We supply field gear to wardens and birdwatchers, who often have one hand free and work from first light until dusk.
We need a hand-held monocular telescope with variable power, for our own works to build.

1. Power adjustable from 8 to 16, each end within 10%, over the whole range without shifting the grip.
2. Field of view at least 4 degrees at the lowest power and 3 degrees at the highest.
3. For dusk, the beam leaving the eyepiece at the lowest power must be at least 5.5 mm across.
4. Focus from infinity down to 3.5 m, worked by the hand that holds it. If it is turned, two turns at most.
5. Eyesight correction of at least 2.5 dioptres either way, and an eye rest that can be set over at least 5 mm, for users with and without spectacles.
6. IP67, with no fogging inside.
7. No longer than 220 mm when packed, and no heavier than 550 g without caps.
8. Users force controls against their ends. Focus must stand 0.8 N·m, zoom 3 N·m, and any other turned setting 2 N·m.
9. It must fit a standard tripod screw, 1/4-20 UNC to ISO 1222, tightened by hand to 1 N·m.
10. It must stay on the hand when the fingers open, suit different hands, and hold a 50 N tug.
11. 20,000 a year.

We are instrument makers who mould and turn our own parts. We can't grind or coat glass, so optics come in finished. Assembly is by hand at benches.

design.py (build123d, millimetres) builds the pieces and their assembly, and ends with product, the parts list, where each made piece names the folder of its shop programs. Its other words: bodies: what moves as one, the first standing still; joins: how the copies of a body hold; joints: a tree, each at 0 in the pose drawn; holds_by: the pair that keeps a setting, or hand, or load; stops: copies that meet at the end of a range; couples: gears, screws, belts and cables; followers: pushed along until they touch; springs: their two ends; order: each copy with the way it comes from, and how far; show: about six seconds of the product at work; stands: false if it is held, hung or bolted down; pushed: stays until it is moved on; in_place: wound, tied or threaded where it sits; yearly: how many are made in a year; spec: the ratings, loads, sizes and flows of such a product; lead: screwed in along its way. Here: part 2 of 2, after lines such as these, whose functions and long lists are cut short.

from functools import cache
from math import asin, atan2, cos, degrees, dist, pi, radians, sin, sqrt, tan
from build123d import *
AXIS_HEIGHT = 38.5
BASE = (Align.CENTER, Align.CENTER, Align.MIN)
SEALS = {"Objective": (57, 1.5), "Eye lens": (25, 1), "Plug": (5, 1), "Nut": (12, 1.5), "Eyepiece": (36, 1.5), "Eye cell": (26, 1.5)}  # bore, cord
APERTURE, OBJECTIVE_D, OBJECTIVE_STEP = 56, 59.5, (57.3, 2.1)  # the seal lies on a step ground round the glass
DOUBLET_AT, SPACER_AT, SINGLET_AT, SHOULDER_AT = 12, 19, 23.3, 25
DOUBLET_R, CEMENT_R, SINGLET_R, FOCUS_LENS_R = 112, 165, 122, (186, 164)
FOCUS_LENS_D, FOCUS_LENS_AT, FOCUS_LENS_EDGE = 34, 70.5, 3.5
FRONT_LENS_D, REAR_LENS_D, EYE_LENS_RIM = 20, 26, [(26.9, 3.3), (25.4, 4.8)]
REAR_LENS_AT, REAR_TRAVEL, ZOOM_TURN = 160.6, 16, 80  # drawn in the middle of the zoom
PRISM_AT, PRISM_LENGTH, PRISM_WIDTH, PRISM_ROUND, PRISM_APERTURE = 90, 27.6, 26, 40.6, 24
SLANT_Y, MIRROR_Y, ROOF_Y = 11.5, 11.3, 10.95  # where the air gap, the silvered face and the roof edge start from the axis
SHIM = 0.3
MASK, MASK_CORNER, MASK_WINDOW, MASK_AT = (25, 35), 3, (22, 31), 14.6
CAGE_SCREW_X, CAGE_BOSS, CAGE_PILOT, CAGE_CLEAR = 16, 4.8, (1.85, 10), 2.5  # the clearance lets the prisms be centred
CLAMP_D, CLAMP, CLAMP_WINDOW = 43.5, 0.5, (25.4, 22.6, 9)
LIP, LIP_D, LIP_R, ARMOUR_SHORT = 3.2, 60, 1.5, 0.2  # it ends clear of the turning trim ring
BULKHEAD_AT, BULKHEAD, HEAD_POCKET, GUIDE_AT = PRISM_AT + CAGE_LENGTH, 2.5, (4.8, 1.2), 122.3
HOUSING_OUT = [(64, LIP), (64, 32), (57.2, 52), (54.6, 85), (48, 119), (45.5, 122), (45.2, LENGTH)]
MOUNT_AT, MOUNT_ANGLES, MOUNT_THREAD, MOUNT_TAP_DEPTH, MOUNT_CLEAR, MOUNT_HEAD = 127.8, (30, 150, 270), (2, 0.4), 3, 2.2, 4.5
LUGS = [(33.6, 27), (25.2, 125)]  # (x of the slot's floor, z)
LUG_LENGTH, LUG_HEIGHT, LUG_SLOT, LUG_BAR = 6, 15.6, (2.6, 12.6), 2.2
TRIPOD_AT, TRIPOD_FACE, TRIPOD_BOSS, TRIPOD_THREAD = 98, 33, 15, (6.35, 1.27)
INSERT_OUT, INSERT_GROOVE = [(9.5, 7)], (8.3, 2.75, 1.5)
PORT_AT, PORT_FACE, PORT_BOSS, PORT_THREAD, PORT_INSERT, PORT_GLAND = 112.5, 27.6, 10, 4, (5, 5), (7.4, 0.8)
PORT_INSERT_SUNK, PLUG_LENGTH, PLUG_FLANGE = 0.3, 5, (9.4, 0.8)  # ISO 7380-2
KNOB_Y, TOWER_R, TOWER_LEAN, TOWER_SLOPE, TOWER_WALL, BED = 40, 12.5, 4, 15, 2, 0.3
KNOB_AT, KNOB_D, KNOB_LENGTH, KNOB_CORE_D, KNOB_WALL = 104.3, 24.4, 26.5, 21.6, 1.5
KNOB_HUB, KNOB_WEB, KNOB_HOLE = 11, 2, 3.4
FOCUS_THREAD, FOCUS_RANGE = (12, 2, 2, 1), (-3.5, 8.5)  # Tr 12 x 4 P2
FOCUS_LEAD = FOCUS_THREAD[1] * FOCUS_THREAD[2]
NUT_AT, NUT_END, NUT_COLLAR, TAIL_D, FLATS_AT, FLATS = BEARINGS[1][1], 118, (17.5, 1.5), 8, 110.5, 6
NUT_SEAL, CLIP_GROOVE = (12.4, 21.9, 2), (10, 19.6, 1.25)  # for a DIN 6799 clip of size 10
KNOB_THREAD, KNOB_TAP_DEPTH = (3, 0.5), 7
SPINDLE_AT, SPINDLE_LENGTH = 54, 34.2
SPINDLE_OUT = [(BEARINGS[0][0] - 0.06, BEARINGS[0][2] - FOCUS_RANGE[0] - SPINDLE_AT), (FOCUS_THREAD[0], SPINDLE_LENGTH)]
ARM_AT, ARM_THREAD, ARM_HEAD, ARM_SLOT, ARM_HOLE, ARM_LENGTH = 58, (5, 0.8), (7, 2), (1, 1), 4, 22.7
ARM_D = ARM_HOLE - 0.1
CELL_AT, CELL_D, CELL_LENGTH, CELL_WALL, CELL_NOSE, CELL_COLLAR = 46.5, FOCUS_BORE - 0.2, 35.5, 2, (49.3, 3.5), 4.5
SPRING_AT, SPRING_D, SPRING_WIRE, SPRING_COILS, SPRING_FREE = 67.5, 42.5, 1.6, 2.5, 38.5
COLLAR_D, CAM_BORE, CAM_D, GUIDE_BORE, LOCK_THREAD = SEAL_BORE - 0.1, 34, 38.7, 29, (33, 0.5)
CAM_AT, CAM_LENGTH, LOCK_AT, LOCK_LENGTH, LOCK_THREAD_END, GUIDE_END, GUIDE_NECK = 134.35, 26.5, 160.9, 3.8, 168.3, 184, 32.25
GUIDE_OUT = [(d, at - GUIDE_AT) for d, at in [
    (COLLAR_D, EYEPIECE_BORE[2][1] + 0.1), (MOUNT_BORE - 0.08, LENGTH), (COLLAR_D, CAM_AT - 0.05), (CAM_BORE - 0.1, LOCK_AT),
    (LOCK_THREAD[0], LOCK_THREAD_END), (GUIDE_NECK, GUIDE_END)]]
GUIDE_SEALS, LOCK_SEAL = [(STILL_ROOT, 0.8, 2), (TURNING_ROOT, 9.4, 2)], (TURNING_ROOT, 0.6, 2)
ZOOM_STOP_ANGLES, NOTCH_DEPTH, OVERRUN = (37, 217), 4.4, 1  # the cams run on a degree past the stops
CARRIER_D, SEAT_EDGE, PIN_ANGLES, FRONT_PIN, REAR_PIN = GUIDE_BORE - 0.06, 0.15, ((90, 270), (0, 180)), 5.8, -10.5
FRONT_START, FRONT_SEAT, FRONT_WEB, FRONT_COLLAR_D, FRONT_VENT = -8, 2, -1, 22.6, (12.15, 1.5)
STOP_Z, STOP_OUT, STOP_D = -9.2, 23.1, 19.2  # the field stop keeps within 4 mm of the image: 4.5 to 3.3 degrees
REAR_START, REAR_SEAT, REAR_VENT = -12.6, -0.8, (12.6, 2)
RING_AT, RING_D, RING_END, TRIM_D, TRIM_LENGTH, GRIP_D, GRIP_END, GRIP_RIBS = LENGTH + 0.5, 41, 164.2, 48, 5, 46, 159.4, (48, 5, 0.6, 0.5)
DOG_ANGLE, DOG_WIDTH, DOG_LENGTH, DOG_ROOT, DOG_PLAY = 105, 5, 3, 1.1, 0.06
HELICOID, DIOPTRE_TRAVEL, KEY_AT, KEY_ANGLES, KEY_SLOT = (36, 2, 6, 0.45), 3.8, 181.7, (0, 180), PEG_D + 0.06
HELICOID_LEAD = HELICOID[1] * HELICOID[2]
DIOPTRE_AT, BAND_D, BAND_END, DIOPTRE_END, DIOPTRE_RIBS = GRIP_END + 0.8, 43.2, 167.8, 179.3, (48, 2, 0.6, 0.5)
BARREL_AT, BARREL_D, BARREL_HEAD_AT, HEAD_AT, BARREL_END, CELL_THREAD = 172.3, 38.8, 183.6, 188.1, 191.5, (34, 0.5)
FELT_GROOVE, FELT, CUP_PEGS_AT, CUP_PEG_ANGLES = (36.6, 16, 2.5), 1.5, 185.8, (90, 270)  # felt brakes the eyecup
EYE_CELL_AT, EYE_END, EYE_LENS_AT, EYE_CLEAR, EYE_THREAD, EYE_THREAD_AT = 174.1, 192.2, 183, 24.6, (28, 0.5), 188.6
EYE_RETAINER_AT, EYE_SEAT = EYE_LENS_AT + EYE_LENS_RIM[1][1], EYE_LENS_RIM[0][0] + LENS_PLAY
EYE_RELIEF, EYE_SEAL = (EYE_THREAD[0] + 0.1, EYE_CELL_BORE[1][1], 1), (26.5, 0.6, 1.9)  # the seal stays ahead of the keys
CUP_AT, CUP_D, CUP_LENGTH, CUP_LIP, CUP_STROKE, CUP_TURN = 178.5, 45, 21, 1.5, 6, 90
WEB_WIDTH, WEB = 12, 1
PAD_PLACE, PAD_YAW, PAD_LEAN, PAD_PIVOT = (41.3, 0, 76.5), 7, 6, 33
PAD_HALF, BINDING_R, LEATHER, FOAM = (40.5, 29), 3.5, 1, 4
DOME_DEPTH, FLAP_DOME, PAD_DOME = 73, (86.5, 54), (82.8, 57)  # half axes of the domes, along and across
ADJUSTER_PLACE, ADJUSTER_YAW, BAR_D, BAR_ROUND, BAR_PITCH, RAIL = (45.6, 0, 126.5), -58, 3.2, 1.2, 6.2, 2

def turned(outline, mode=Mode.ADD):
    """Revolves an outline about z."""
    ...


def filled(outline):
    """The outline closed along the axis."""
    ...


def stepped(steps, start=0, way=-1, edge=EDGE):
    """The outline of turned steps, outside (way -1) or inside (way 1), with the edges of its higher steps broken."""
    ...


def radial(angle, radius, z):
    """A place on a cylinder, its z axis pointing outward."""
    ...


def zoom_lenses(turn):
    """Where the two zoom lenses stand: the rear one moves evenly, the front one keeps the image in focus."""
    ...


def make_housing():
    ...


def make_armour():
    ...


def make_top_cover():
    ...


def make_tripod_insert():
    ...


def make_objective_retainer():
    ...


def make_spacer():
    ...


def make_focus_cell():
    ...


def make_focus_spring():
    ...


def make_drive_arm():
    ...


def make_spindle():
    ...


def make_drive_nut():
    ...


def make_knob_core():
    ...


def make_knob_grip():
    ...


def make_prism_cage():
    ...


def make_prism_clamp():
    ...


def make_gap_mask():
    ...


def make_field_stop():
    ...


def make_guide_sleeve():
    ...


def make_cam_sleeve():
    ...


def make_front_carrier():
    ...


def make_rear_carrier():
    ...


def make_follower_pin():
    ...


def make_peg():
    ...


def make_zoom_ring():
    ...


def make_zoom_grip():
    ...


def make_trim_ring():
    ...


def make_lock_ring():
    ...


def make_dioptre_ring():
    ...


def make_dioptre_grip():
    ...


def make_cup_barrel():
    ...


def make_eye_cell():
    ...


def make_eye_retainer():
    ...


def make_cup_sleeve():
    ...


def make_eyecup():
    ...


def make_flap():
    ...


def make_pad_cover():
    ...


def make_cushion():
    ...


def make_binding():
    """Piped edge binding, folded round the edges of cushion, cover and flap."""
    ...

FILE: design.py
def make_adjuster():
    with BuildPart() as adjuster:
        with BuildSketch(Plane.XZ):
            RectangleRounded(2 * BAR_PITCH + BAR_D, BAR_D, BAR_ROUND)
        extrude(amount=LUG_SLOT[1] / 2 + RAIL, both=True)
        fillet(adjuster.edges().filter_by(Axis.Y, reverse=True), BAR_ROUND - 0.1)
        with BuildSketch(Plane.XZ):
            Rectangle(2 * BAR_PITCH, 2 * BAR_D)
            with GridLocations(BAR_PITCH, 0, 3, 1):
                RectangleRounded(BAR_D, BAR_D, BAR_ROUND, mode=Mode.SUBTRACT)
        extrude(amount=LUG_SLOT[1] / 2, both=True, mode=Mode.SUBTRACT)
    return adjuster.part


def webbing_arcs():
    """The webbing as (start, middle, end, signed radius, angle) of each arc in the plane (x, z); straights join them.

    One end is bar-tacked to the pad's cover before the flap is bound on. The free end is threaded round the front lug, under the
    flap, through the adjuster, round the rear lug and through the adjuster again, which grips it; the tail is tucked under the flap.
    """
    flat = lambda place, *point: ((p := (place * Pos(*point)).position).X, p.Z)
    crown = flat(PAD_FRAME, 0, 0, -DOME_DEPTH)
    rims = [flat(PAD_FRAME, way * PAD_HALF[0], 0, -0.5) for way in (1, -1)]
    bars = [flat(ADJUSTER_FRAME, way * BAR_PITCH, 0, 0) for way in (1, 0, -1)]
    lugs = [[(x + LUG_SLOT[0] + LUG_BAR / 2, z + way * (LUG_LENGTH - LUG_BAR) / 2) for way in (-1, 1)] for x, z in LUGS]

    def layer(lift):
        under, over = lift, 2 * WEB + 0.1 - lift
        return [(rims[0], BINDING_R + under), (crown, PAD_DOME[0] + under), (rims[1], BINDING_R + under),
                (bars[0], -BAR_D / 2 - over), (bars[1], BAR_D / 2 + under), (bars[2], -BAR_D / 2 - over)]

    inner, outer, wrap = [(c, -r) for c, r in layer(WEB / 2)], layer(1.5 * WEB + 0.1), (LUG_BAR + WEB) / 2
    rolls = [*inner[1::-1], (lugs[0][1], wrap), (lugs[0][0], wrap), *outer[1:], (lugs[1][1], wrap), (lugs[1][0], wrap), *inner[:0:-1]]
    ways = [atan2(b[1] - a[1], b[0] - a[0]) - asin((rb - ra) / dist(a, b)) for (a, ra), (b, rb) in zip(rolls, rolls[1:])]
    level = pi / 2 - radians(PAD_YAW) + pi
    ways = [level - 0.01, *ways, level + 0.01]
    arcs = []
    for (c, r), come, go in zip(rolls, ways, ways[1:]):
        turn = (go - come) % (2 * pi) if r > 0 else -((come - go) % (2 * pi))
        arcs.append((*[(c[0] + r * sin(come + turn * f), c[1] - r * cos(come + turn * f)) for f in (0, 0.5, 1)], r, degrees(turn)))
    return arcs


def make_webbing():
    arcs = webbing_arcs()
    with BuildPart() as webbing:
        with BuildLine(Plane.XZ) as path:
            for arc in arcs:
                ThreePointArc(*arc[:3])
            for before, after in zip(arcs, arcs[1:]):
                Line(before[2], after[0])
        with BuildSketch(Plane(path.wire() @ 0, (0, 1, 0), path.wire() % 0)):
            Rectangle(WEB_WIDTH, WEB)
        sweep(path=path.wire())
    return webbing.part


def sag(r, d):
    return r - sqrt(r**2 - d**2 / 4)


def make_lens(rim, clear, front, rear):
    """A lens with flat lands, its rim given as turned steps; front and rear are how far its faces bulge."""
    edge = rim[-1][1]
    with BuildPart() as lens:
        with BuildSketch(Plane.XZ):
            with BuildLine():
                Polyline((clear / 2, 0), *[(across / 2, z) for across, z in stepped(rim, edge=0.15)], (clear / 2, edge))
                Line((0, -front), (0, edge + rear))
                for z, bulge in (0, -front), (edge, rear):
                    TangentArc((0, z + bulge), (clear / 2, z), tangent=(1, 0)) if bulge else Line((0, z), (clear / 2, z))
            make_face()
        revolve(axis=Axis.Z)
    return lens.part


def make_prism(roof):
    """The half-penta prism, or the roof prism behind it; their corners are ground round."""
    gap, top, back = SHIM * sqrt(2), PRISM_ROUND / 2, PRISM_LENGTH - 0.5
    with BuildPart() as prism:
        with BuildSketch(Plane.YZ):
            if roof:
                Polygon((-SLANT_Y, gap), (PRISM_LENGTH - SLANT_Y - gap, PRISM_LENGTH), (-14, PRISM_LENGTH), (-top, 21), align=None)
            else:
                Polygon((-SLANT_Y, 0), (MIRROR_Y, 0), (top, (top - MIRROR_Y) / tan(pi / 8)), (top, back), (back - SLANT_Y, back), align=None)
        extrude(amount=PRISM_WIDTH / 2, both=True)
        Cylinder(top, PRISM_LENGTH, align=BASE, mode=Mode.INTERSECT)
        if roof:
            for way in 1, -1:
                split(bisect_by=Plane((0, -ROOF_Y, gap), z_dir=(way, cos(pi / 8), sin(pi / 8))))
    return prism.part


def make_o_ring(bore, cord):
    with BuildPart() as ring:
        Torus((bore + cord) / 2, cord / 2)
    return ring.part

def make_screw(d, length, head_d, head, key, crown=0):
    """A socket screw that stands on z = 0, or with a negative head is countersunk below it."""
    shank = [(0.75 * d, -length), (d, 0.12 * d - length), (d, min(head, 0))]
    with BuildPart() as screw:
        turned(filled([*shank, (head_d, 0), *([(head_d, head - crown), (head_d - 2 * crown, head)] if head > 0 else [])]))
        with BuildSketch(Plane.XY.offset(max(head, 0))):
            RegularPolygon(key / 2, 6, major_radius=False)
        extrude(amount=-0.4 * d, mode=Mode.SUBTRACT)
    return screw.part


def make_fill_plug():
    with BuildPart() as plug:
        add(make_screw(PORT_THREAD, PLUG_LENGTH, 7.6, 2.2, 2.5, 1.4))
        Cylinder(PLUG_FLANGE[0] / 2, PLUG_FLANGE[1], align=BASE)
    return plug.part

def make_ring(bore, outside, length, mouth=0):
    """A bought ring drawn plain: insert, felt, or with a mouth an E-clip."""
    with BuildPart() as ring:
        with BuildSketch():
            Circle(outside / 2)
            Circle(bore / 2, mode=Mode.SUBTRACT)
            if mouth:
                Rectangle(outside, mouth, align=(Align.MIN, Align.CENTER), mode=Mode.SUBTRACT)
        extrude(amount=length)
    return ring.part


PORT_PLACE = radial(-90, PORT_FACE, PORT_AT)
INSERT_PLACE = radial(-90, TRIPOD_FACE - INSERT_OUT[0][1], TRIPOD_AT)
HEAD_SEAT = BULKHEAD_AT + BULKHEAD - HEAD_POCKET[1]
ARM_PLACE = radial(90, SPINDLE_OUT[0][0] / 2, ARM_AT - SPINDLE_AT)
CELL_HOLE_PLACE = radial(90, CELL_D / 2, ARM_AT - (ARM_HOLE - ARM_D) / 2 - CELL_AT)
MOUNT_PLACES = [radial(angle, HOUSING_OUT[-1][0] / 2, MOUNT_AT) for angle in MOUNT_ANGLES]
GUIDE_SCREW_PLACES = [radial(angle, GUIDE_OUT[1][0] / 2, MOUNT_AT - GUIDE_AT) for angle in MOUNT_ANGLES]
GUIDE_PEG_PLACES = [*(radial(angle, GUIDE_OUT[3][0] / 2, CAM_AT + CAM_LENGTH - NOTCH_DEPTH / 2 - GUIDE_AT) for angle in ZOOM_STOP_ANGLES),
                    *(radial(angle, GUIDE_NECK / 2, KEY_AT - GUIDE_AT) for angle in KEY_ANGLES)]
CUP_PEG_PLACES = [radial(angle, BARREL_D / 2, CUP_PEGS_AT - BARREL_AT) for angle in CUP_PEG_ANGLES]
PIN_PLACES = [[radial(angle, CARRIER_D / 2, z) for angle in angles] for angles, z in zip(PIN_ANGLES, (FRONT_PIN, REAR_PIN))]
PAD_FRAME = Pos(PAD_PLACE) * Rot(Y=90 + PAD_YAW)
ADJUSTER_FRAME = Pos(ADJUSTER_PLACE) * Rot(Y=90 + ADJUSTER_YAW)
WORLD = Plane((0, 0, AXIS_HEIGHT), x_dir=(-1, 0, 0), z_dir=(0, 1, 0)).location

if __name__ == "__main__":
    def at(z, y=0, turn=0):
        return WORLD * Pos(0, y, z) * Rot(Z=turn)

    def seat(start, cut, y=0):
        return at(start + cut[1] + cut[2] / 2, y)

    front, rear = zoom_lenses(0)
    pad = WORLD * PAD_FRAME * Pos(0, 0, -PAD_PIVOT) * Rot(X=-PAD_LEAN) * Pos(0, 0, PAD_PIVOT)
    port = WORLD * PORT_PLACE
    pin, peg, seal = make_follower_pin(), make_peg(), make_o_ring(*SEALS["Eyepiece"])
    cage_screw, mount_screw = make_screw(2.2, 9.5, 4.2, 1.8, 1.5, 0.7), make_screw(MOUNT_THREAD[0], 5, MOUNT_HEAD, -1.25, 1.3)
    cage_seats = [at(z) * Pos(x, 0) * Rot(X=flip) for z, flip in ((PRISM_AT - CLAMP, 180), (HEAD_SEAT, 0)) for x in (-CAGE_SCREW_X, CAGE_SCREW_X)]
    pin_seats = [at(z) * place for z, places in zip((front, rear), PIN_PLACES) for place in places]
    peg_seats = [at(GUIDE_AT) * place for place in GUIDE_PEG_PLACES] + [at(BARREL_AT) * place for place in CUP_PEG_PLACES]
    doublet_rim, doublet_clear, focus_clear = [OBJECTIVE_STEP, (OBJECTIVE_D, SPACER_AT - DOUBLET_AT)], APERTURE + 0.2, FOCUS_LENS_D - 2
    assembly = Compound(children=[
        WORLD * make_housing(),  # Housing-1
        WORLD * make_armour(),  # Armour-1
        WORLD * INSERT_PLACE * make_tripod_insert(),  # Tripod insert-1
        port * Pos(0, 0, -PORT_INSERT_SUNK) * make_ring(PORT_THREAD, PORT_INSERT[0], -PORT_INSERT[1]),  # Port insert-1
        port * Pos(0, 0, -PORT_GLAND[1] / 2) * make_o_ring(*SEALS["Plug"]),  # Plug seal-1
        port * make_fill_plug(),  # Fill plug-1
        at(LIP, turn=135) * make_objective_retainer(),  # Objective retainer-1
        at(DOUBLET_AT + OBJECTIVE_STEP[1] / 2) * make_o_ring(*SEALS["Objective"]),  # Objective seal-1
        at(DOUBLET_AT) * make_lens(doublet_rim, doublet_clear, sag(DOUBLET_R, doublet_clear), 0),  # Objective doublet-1
        at(SPACER_AT) * make_spacer(),  # Spacer-1
        at(SINGLET_AT) * make_lens([(OBJECTIVE_D, SHOULDER_AT - SINGLET_AT)], APERTURE, sag(SINGLET_R, APERTURE), 0),  # Objective singlet-1
        at(CELL_AT) * make_focus_cell(),  # Focus cell-1
        at(FOCUS_LENS_AT) * make_lens([(FOCUS_LENS_D, FOCUS_LENS_EDGE)], focus_clear, *(-sag(r, focus_clear) for r in FOCUS_LENS_R)),  # Focusing lens-1
        at(SPRING_AT) * make_focus_spring(),  # Focus spring-1
        at(PRISM_AT - CLAMP) * make_prism_clamp(),  # Prism clamp-1
        at(PRISM_AT) * make_prism_cage(),  # Prism cage-1
        at(PRISM_AT) * make_prism(False),  # Half-penta prism-1
        at(PRISM_AT + MASK_AT, MASK_AT - SLANT_Y) * Rot(X=45) * make_gap_mask(),  # Gap mask-1
        at(PRISM_AT) * make_prism(True),  # Roof prism-1
        *[place * cage_screw for place in cage_seats],  # Cage screw
        WORLD * make_top_cover(),  # Top cover-1
        at(NUT_AT, KNOB_Y) * make_drive_nut(),  # Drive nut-1
        seat(NUT_AT, NUT_SEAL, KNOB_Y) * make_o_ring(*SEALS["Nut"]),  # Nut seal-1
        at(NUT_AT + CLIP_GROOVE[1], KNOB_Y, -90) * make_ring(CLIP_GROOVE[0], 20, 1.2, 8.3),  # Circlip-1
        at(SPINDLE_AT, KNOB_Y) * make_spindle(),  # Spindle-1
        at(SPINDLE_AT, KNOB_Y) * ARM_PLACE * make_drive_arm(),  # Drive arm-1
        at(KNOB_AT, KNOB_Y) * make_knob_core(),  # Knob core-1
        at(NUT_END + KNOB_WEB, KNOB_Y) * make_screw(KNOB_THREAD[0], 8, 5.7, 1.65, 2, 1.3),  # Knob screw-1
        at(KNOB_AT, KNOB_Y) * make_knob_grip(),  # Knob grip-1
        at(GUIDE_AT) * make_guide_sleeve(),  # Guide sleeve-1
        *[WORLD * place * mount_screw for place in MOUNT_PLACES],  # Mount screw
        *[place * seal for place in (*(seat(GUIDE_AT, cut) for cut in GUIDE_SEALS), seat(LOCK_AT, LOCK_SEAL))],  # Eyepiece seal
        at(front) * make_front_carrier(),  # Front carrier-1
        at(front - FRONT_SEAT) * make_lens([(FRONT_LENS_D, 2 * FRONT_SEAT)], FRONT_LENS_D - 2, -1, -1),  # Zoom doublet-1
        at(rear) * make_rear_carrier(),  # Rear carrier-1
        at(rear + STOP_Z) * make_field_stop(),  # Field stop-1
        at(rear + REAR_SEAT) * make_lens([(REAR_LENS_D, -2 * REAR_SEAT)], REAR_LENS_D - 1.6, 1.5, 1.5),  # Zoom singlet-1
        *[place * pin for place in pin_seats],  # Follower pin
        *[place * peg for place in peg_seats],  # Peg
        at(CAM_AT) * make_cam_sleeve(),  # Cam sleeve-1
        at(RING_AT, turn=DOG_ANGLE) * make_zoom_ring(),  # Zoom ring-1
        at(RING_AT) * make_trim_ring(),  # Trim ring-1
        at(RING_AT + TRIM_LENGTH) * make_zoom_grip(),  # Zoom grip-1
        at(LOCK_AT) * make_lock_ring(),  # Lock ring-1
        at(DIOPTRE_AT) * make_dioptre_ring(),  # Dioptre ring-1
        at(DIOPTRE_AT) * make_dioptre_grip(),  # Dioptre grip-1
        at(BARREL_AT) * make_cup_barrel(),  # Cup barrel-1
        at(BARREL_AT + FELT_GROOVE[1]) * make_ring(FELT_GROOVE[0], FELT_GROOVE[0] + 2 * FELT, FELT_GROOVE[2]),  # Cup brake-1
        at(EYE_CELL_AT) * make_eye_cell(),  # Eye cell-1
        seat(EYE_CELL_AT, EYE_SEAL) * make_o_ring(*SEALS["Eye cell"]),  # Eye cell seal-1
        at(EYE_LENS_AT) * make_lens(EYE_LENS_RIM, EYE_CLEAR - 0.2, 2, 2),  # Eye doublet-1
        at(EYE_LENS_AT + (EYE_LENS_RIM[0][1] + EYE_LENS_RIM[1][1]) / 2) * make_o_ring(*SEALS["Eye lens"]),  # Eye lens seal-1
        at(EYE_RETAINER_AT, turn=90) * make_eye_retainer(),  # Eye retainer-1
        at(CUP_AT, turn=CUP_TURN / 2) * make_cup_sleeve(),  # Cup sleeve-1
        at(CUP_AT) * make_eyecup(),  # Eyecup-1
        pad * make_cushion(),  # Cushion-1
        pad * make_pad_cover(),  # Pad cover-1
        pad * make_flap(),  # Flap-1
        pad * make_binding(),  # Binding-1
        WORLD * ADJUSTER_FRAME * make_adjuster(),  # Adjuster-1
        WORLD * make_webbing(),  # Webbing-1
    ])


def made(material, finish, *names):
    return {name: {"folder": name.lower().replace(" ", "_"), "material": material, "finish": finish} for name in names}


def glass(what, finish="clear"):
    return {"bought": what, "material": "glass", "finish": finish}


def o_rings(shore, *names):
    return {f"{name} seal": {"bought": f"ORING {SEALS[name][0]}x{SEALS[name][1]} {shore} Shore A", "material": "rubber NBR"} for name in names}


def joined(how, *pairs):
    return [[f"{a}-1", f"{b}-1", how] for a, b in pairs]


def put(copies, way, travel):
    return {"put": copies.split(", "), "from": way, "travel": travel}


def outward(angle):
    return [-cos(radians(angle)), 0, sin(radians(angle))]


def put_round(name, first, angles):
    return [put(f"{name}-{first + k}", outward(angle), 10) for k, angle in enumerate(angles)]


FRONT, BACK, UP, DOWN = [0, -1, 0], [0, 1, 0], [0, 0, 1], [0, 0, -1]
ON_AXIS, ON_KNOB_AXIS = ({"at": [0, 0, AXIS_HEIGHT + y], "axis": BACK} for y in (0, KNOB_Y))
KNOB_RANGE = [-360 * travel / FOCUS_LEAD for travel in FOCUS_RANGE[::-1]]
ZOOM_RANGE = [-ZOOM_TURN / 2, ZOOM_TURN / 2]
DIOPTRE_RATIO = (LOCK_THREAD[1] - HELICOID_LEAD) / 360
DIOPTRE_TURN = DIOPTRE_TRAVEL / -DIOPTRE_RATIO
PAD_OUT = list((WORLD * PAD_FRAME * Rot(X=-PAD_LEAN)).z_axis.direction)

product = {
    "name": "Zoom monocular 8-16 x 56",
    "yearly": 20000,
    "stands": False,
    "pieces": {
        **made("PBT-GF30", "black plastic", "Housing", "Prism cage"),
        **made("PC", "black plastic", "Focus cell"),
        **made("ABS", "#2c2c2f plastic", "Top cover", "Knob core", "Cup sleeve"),
        **made("acetal (POM)", "black plastic", "Adjuster"),
        **made("rubber NBR", "#434d44 rubber", "Armour"),
        **made("rubber NBR", "#2a2a2c rubber", "Knob grip", "Zoom grip", "Dioptre grip", "Eyecup"),
        **made("aluminium 6061-T6", "black anodised", "Objective retainer", "Spacer", "Guide sleeve", "Cam sleeve", "Front carrier",
               "Rear carrier", "Zoom ring", "Lock ring", "Dioptre ring", "Cup barrel", "Eye cell", "Eye retainer", "Drive nut"),
        **made("aluminium 6061-T6", "#d0102a anodised", "Trim ring"),
        **made("brass C360", "brass", "Spindle", "Tripod insert"),
        **made("stainless steel 304", "stainless steel", "Drive arm", "Peg", "Follower pin"),
        **made("steel DC01", "blackened steel", "Gap mask", "Field stop", "Prism clamp"),
        **made("spring steel", "blackened steel", "Focus spring"),
        **made("foam", "black foam", "Cushion"),
        **made("leather", "#2b2a2b leather", "Pad cover", "Flap"),  # artificial leather
        **made("fabric", "black fabric", "Webbing"),
        "Binding": {"bought": "piped leatherette edge binding 7 mm, by the metre", "material": "leather", "finish": "#2b2a2b leather"},
        "Objective doublet": glass(f"ED doublet, H-FK61 on F4, {OBJECTIVE_D} dia, R {DOUBLET_R} / -{CEMENT_R} / flat, f 270 within 1%, coated",
                                   "#ff0818 glass"),
        "Objective singlet": glass(f"plano-convex lens, H-ZK9, {OBJECTIVE_D} dia, R {SINGLET_R}, f 197 within 1%"),
        "Focusing lens": glass(f"biconcave lens, F4, {FOCUS_LENS_D} dia, R -{FOCUS_LENS_R[0]} / {FOCUS_LENS_R[1]}, f -140 within 1%"),
        "Half-penta prism": glass("BaK-4 half-penta prism, 23 aperture, silvered"),
        "Roof prism": glass("BaK-4 Schmidt roof prism, 23 aperture"),
        "Zoom doublet": glass("negative achromat, 20 dia, f -40"),
        "Zoom singlet": glass("biconvex lanthanum-glass lens, 26 dia, f 30"),
        "Eye doublet": glass("achromat, 26.9 dia, f 35"),
        **o_rings(70, "Objective", "Eye lens", "Plug", "Eye cell"),
        **o_rings(50, "Nut", "Eyepiece"),  # soft, so that knob and zoom turn lightly
        "Cup brake": {"bought": "self-adhesive polyester felt tape 2.5 x 1.5, by the metre", "material": "felt", "finish": "black felt"},
        # The drive arm, the pins, the pegs, the fill plug and the knob's screw have a dry locking patch on their threads.
        "Port insert": {"bought": "INSERT M4x5"},
        "Fill plug": {"bought": "flanged button head screw M4x5, ISO 7380-2, A2", "material": "stainless steel 304", "finish": "stainless steel",
                      "threads": [{"male": True, "d": PORT_THREAD, "pitch": 0.7, "from": [0, 0, 0], "to": [0, 0, -PLUG_LENGTH]}]},
        "Knob screw": {"bought": "ISO7380 M3x8", "finish": "stainless steel"},
        "Mount screw": {"bought": "ISO10642 M2x5", "finish": "stainless steel"},
        "Cage screw": {"bought": "TAPPING 2.2x9.5"},
        "Circlip": {"bought": "DIN6799 10", "material": "stainless spring steel 301", "finish": "stainless steel"},
    },
    "bodies": {
        "frame": ["Housing-1"],
        "knob": ["Drive nut-1", "Nut seal-1", "Circlip-1", "Knob core-1", "Knob screw-1", "Knob grip-1"],
        "spindle": ["Spindle-1", "Drive arm-1"],
        "focus group": ["Focus cell-1", "Focusing lens-1"],
        "zoom ring": ["Cam sleeve-1", "Zoom ring-1", "Trim ring-1", "Zoom grip-1"],
        "front group": ["Front carrier-1", "Zoom doublet-1", "Follower pin-1", "Follower pin-2"],
        "rear group": ["Rear carrier-1", "Zoom singlet-1", "Field stop-1", "Follower pin-3", "Follower pin-4"],
        "dioptre ring": ["Dioptre ring-1", "Dioptre grip-1"],
        "eye group": ["Cup barrel-1", "Cup brake-1", "Peg-5", "Peg-6", "Eye cell-1", "Eye cell seal-1", "Eye doublet-1", "Eye lens seal-1",
                      "Eye retainer-1"],
        "cup": ["Cup sleeve-1", "Eyecup-1"],
    },
    "joins": [
        ["Housing-1", "Tripod insert-1", "overmould"],
        ["Port insert-1", "Housing-1", "press"],  # knurled and melted in
        *joined("glue", ("Focusing lens", "Focus cell"), ("Roof prism", "Prism cage"), ("Half-penta prism", "Prism cage"), ("Gap mask", "Roof prism"),
                ("Zoom doublet", "Front carrier"), ("Field stop", "Rear carrier"), ("Zoom singlet", "Rear carrier"), ("Trim ring", "Zoom ring")),
        # A contact glue that peels for repair; on the cup sleeve it is kept off the slots.
        *joined("glue", ("Armour", "Housing"), ("Knob grip", "Knob core"), ("Zoom grip", "Zoom ring"), ("Dioptre grip", "Dioptre ring"),
                ("Eyecup", "Cup sleeve"), ("Cup brake", "Cup barrel")),
        # Sealant: the cover's bed, and in the lock ring's thread, where it closes the way for the gas.
        *joined("glue", ("Top cover", "Housing"), ("Lock ring", "Guide sleeve")),
        *joined("sew", ("Pad cover", "Cushion"), ("Binding", "Pad cover"), ("Flap", "Binding"), ("Webbing", "Pad cover")),
    ],
    "joints": [
        {"name": "knob", "type": "hinge", "on": "frame", "moves": "knob", **ON_KNOB_AXIS, "range": KNOB_RANGE,
         "holds_by": ["Nut seal-1", "Housing-1"]},
        {"name": "focus", "type": "slide", "on": "frame", "moves": "spindle", **ON_KNOB_AXIS, "range": FOCUS_RANGE},
        {"name": "focus lens", "type": "slide", "on": "frame", "moves": "focus group", **ON_AXIS, "range": FOCUS_RANGE},
        {"name": "zoom", "type": "hinge", "on": "frame", "moves": "zoom ring", **ON_AXIS, "range": ZOOM_RANGE,
         "holds_by": ["Eyepiece seal-2", "Zoom ring-1"]},
        {"name": "front lens", "type": "slide", "on": "frame", "moves": "front group", **ON_AXIS,
         "range": [zoom_lenses(turn)[0] - zoom_lenses(0)[0] for turn in ZOOM_RANGE[::-1]]},
        {"name": "rear lens", "type": "slide", "on": "frame", "moves": "rear group", **ON_AXIS, "range": [-REAR_TRAVEL / 2, REAR_TRAVEL / 2]},
        {"name": "dioptre", "type": "screw", "on": "frame", "moves": "dioptre ring", **ON_AXIS, "pitch": LOCK_THREAD[1],
         "range": [-DIOPTRE_TURN, DIOPTRE_TURN]},
        {"name": "eye lens", "type": "slide", "on": "frame", "moves": "eye group", **ON_AXIS, "range": [-DIOPTRE_TRAVEL, DIOPTRE_TRAVEL],
         "holds_by": ["Eye cell seal-1", "Guide sleeve-1"]},
        {"name": "eyecup", "type": "screw", "on": "eye group", "moves": "cup", **ON_AXIS, "pitch": CUP_STROKE * 360 / CUP_TURN,
         "range": [-CUP_TURN, 0], "holds_by": ["Cup brake-1", "Cup sleeve-1"]},
    ],

    "stops": [
        *[{"joint": "focus", "at": end, "between": ["Spindle-1", stop]} for end, stop in zip(FOCUS_RANGE, ("Housing-1", "Drive nut-1"))],
        *[{"joint": "zoom", "at": end, "between": ["Cam sleeve-1", "Peg-1"]} for end in ZOOM_RANGE],
        *[{"joint": "eye lens", "at": end, "between": ["Cup barrel-1", "Peg-3"]} for end in (-DIOPTRE_TRAVEL, DIOPTRE_TRAVEL)],
        *[{"joint": "eyecup", "at": end, "between": ["Cup sleeve-1", "Peg-5"]} for end in (-CUP_TURN, 0)],
    ],
    "couples": [{"follows": "focus", "drive": "knob", "ratio": -FOCUS_LEAD / 360, "starts": FOCUS_THREAD[2], "between": ["Spindle-1", "Drive nut-1"]},
                {"follows": "eye lens", "drive": "dioptre", "ratio": DIOPTRE_RATIO, "starts": HELICOID[2], "between": ["Cup barrel-1", "Dioptre ring-1"]}],

    "followers": [{"joint": "focus lens", "between": ["Focus cell-1", "Drive arm-1"], "pushed": True},
                  {"joint": "front lens", "between": ["Follower pin-1", "Cam sleeve-1"], "pushed": True},
                  {"joint": "rear lens", "between": ["Follower pin-3", "Cam sleeve-1"], "pushed": True}],
    "springs": [{"copy": "Focus spring-1", "from": ["focus group", [0, SPRING_AT, AXIS_HEIGHT]], "to": ["frame", [0, PRISM_AT - CLAMP, AXIS_HEIGHT]]}],
    "order": [
        {"put": ["Tripod insert-1"]}, put("Housing-1", UP, 12),  # the housing is moulded round the insert
        put("Port insert-1", DOWN, 10),
        {"group": "prisms", "steps": [{"put": ["Prism cage-1"]}, *(put(c, FRONT, 40) for c in (
            "Roof prism-1", "Gap mask-1", "Half-penta prism-1", "Prism clamp-1", "Cage screw-1, Cage screw-2"))]},
        put("@prisms", FRONT, 125), put("Cage screw-3, Cage screw-4", BACK, 25),  # a tube that takes the front screws' heads holds the cage
        {"group": "eyepiece", "steps": [
            {"put": ["Guide sleeve-1"]}, put("Eyepiece seal-1", FRONT, 12), put("Eyepiece seal-2", BACK, 55),
            {"group": "front zoom", "steps": [{"put": ["Front carrier-1"]}, put("Zoom doublet-1", FRONT, 15)]},
            {"group": "rear zoom", "steps": [{"put": ["Rear carrier-1"]}, put("Zoom singlet-1", BACK, 10), put("Field stop-1", FRONT, 8)]},
            put("@front zoom", FRONT, 30), put("@rear zoom", BACK, 45), put("Cam sleeve-1", BACK, 55),
            *put_round("Peg", 1, ZOOM_STOP_ANGLES), *put_round("Follower pin", 1, PIN_ANGLES[0] + PIN_ANGLES[1]),
            {"group": "zoom ring", "steps": [{"put": ["Zoom ring-1"]}, put("Trim ring-1", FRONT, 8), put("Zoom grip-1", BACK, 32)]},
            put("@zoom ring", BACK, 58),
            {"group": "lock", "steps": [{"put": ["Lock ring-1"]}, put("Eyepiece seal-3", BACK, 5)]},
            put("@lock", BACK, 26),
            {"group": "dioptre ring", "steps": [{"put": ["Dioptre ring-1"]}, put("Dioptre grip-1", FRONT, 10)]},
            put("@dioptre ring", BACK, 26), put("Cup barrel-1", BACK, 14) | {"lead": HELICOID_LEAD, "at": ON_AXIS["at"]},
            *put_round("Peg", 3, KEY_ANGLES), {"put": ["Cup brake-1"], "in_place": "wound"},
            put("Cup sleeve-1", BACK, 16), *put_round("Peg", 5, CUP_PEG_ANGLES), put("Eyecup-1", BACK, 25),
            {"group": "eye lens", "steps": [{"put": ["Eye cell-1"]}, put("Eye doublet-1", BACK, 15), put("Eye lens seal-1", BACK, 8),
                                            put("Eye retainer-1", BACK, 8), put("Eye cell seal-1", FRONT, 5)]},
            put("@eye lens", BACK, 28)]},
        put("@eyepiece", BACK, 15), *put_round("Mount screw", 1, MOUNT_ANGLES),
        put("Armour-1", BACK, 205),  # blown up and drawn over the eyepiece, lugs, bosses and walls
        put("Focus spring-1", FRONT, 95),
        {"group": "focus cell", "steps": [{"put": ["Focus cell-1"]}, put("Focusing lens-1", BACK, 15)]},
        put("@focus cell", FRONT, 85),
        {"group": "drive", "steps": [{"put": ["Drive nut-1"]}, put("Nut seal-1", FRONT, 26),
                                     put("Spindle-1", FRONT, 12) | {"lead": FOCUS_LEAD, "at": ON_KNOB_AXIS["at"]}]},
        put("@drive", BACK, 52), put("Circlip-1", UP, 22),
        put("Drive arm-1", UP, 30),  # in plain sight, while a finger holds the cell under it through the open front
        put("Objective singlet-1", FRONT, 30), put("Spacer-1", FRONT, 30),
        {"group": "objective", "steps": [{"put": ["Objective doublet-1"]}, put("Objective seal-1", FRONT, 8)]},
        put("@objective", FRONT, 30), put("Objective retainer-1", FRONT, 30),
        put("Top cover-1", UP, 30),  # after image, focus and zoom have been tried
        put("Knob core-1", BACK, 20), put("Knob screw-1", BACK, 20), put("Knob grip-1", BACK, 30),
        put("Plug seal-1", DOWN, 8), put("Fill plug-1", DOWN, 12),
        {"group": "strap", "steps": [
            {"put": ["Cushion-1"]}, put("Pad cover-1", PAD_OUT, 20),
            {"put": ["Webbing-1"], "in_place": "threaded"},  # its end is tacked to the open pad
            put("Flap-1", PAD_OUT, 20), {"put": ["Binding-1"], "in_place": "wound"}]},  # folded round the edge and sewn
        put("Adjuster-1", outward(0), 20),
        {"put": ["@strap"], "in_place": "threaded"},
    ],
    "show": [{"move": {"eyecup": -CUP_TURN}, "seconds": 0.7}, {"move": {"eyecup": 0}, "seconds": 0.7}, {"move": {"zoom": ZOOM_RANGE[0]}, "seconds": 0.6},
             {"move": {"knob": -560}, "seconds": 1.5}, {"move": {"zoom": ZOOM_RANGE[1]}, "seconds": 1}, {"move": {"dioptre": 90}, "seconds": 0.7},
             {"move": {"knob": 0, "zoom": 0, "dioptre": 0}, "seconds": 1.2}],
    "spec": {"grams": 620, "ip": 67, "mates": [["Tripod insert-1", "1/4-20"]],
             "loads": [{"joint": name, "newton_metres": torque} for name, torque in [("knob", 0.8), ("zoom", 3), ("dioptre", 2), ("eyecup", 2)]],
             "work": [{"drive": "knob", "by": "finger", "out": "focus lens", "travel": 6.3, "newtons": 2},
                      {"drive": "zoom", "by": "hand", "out": "rear lens", "travel": REAR_TRAVEL, "newtons": 1}]},
}
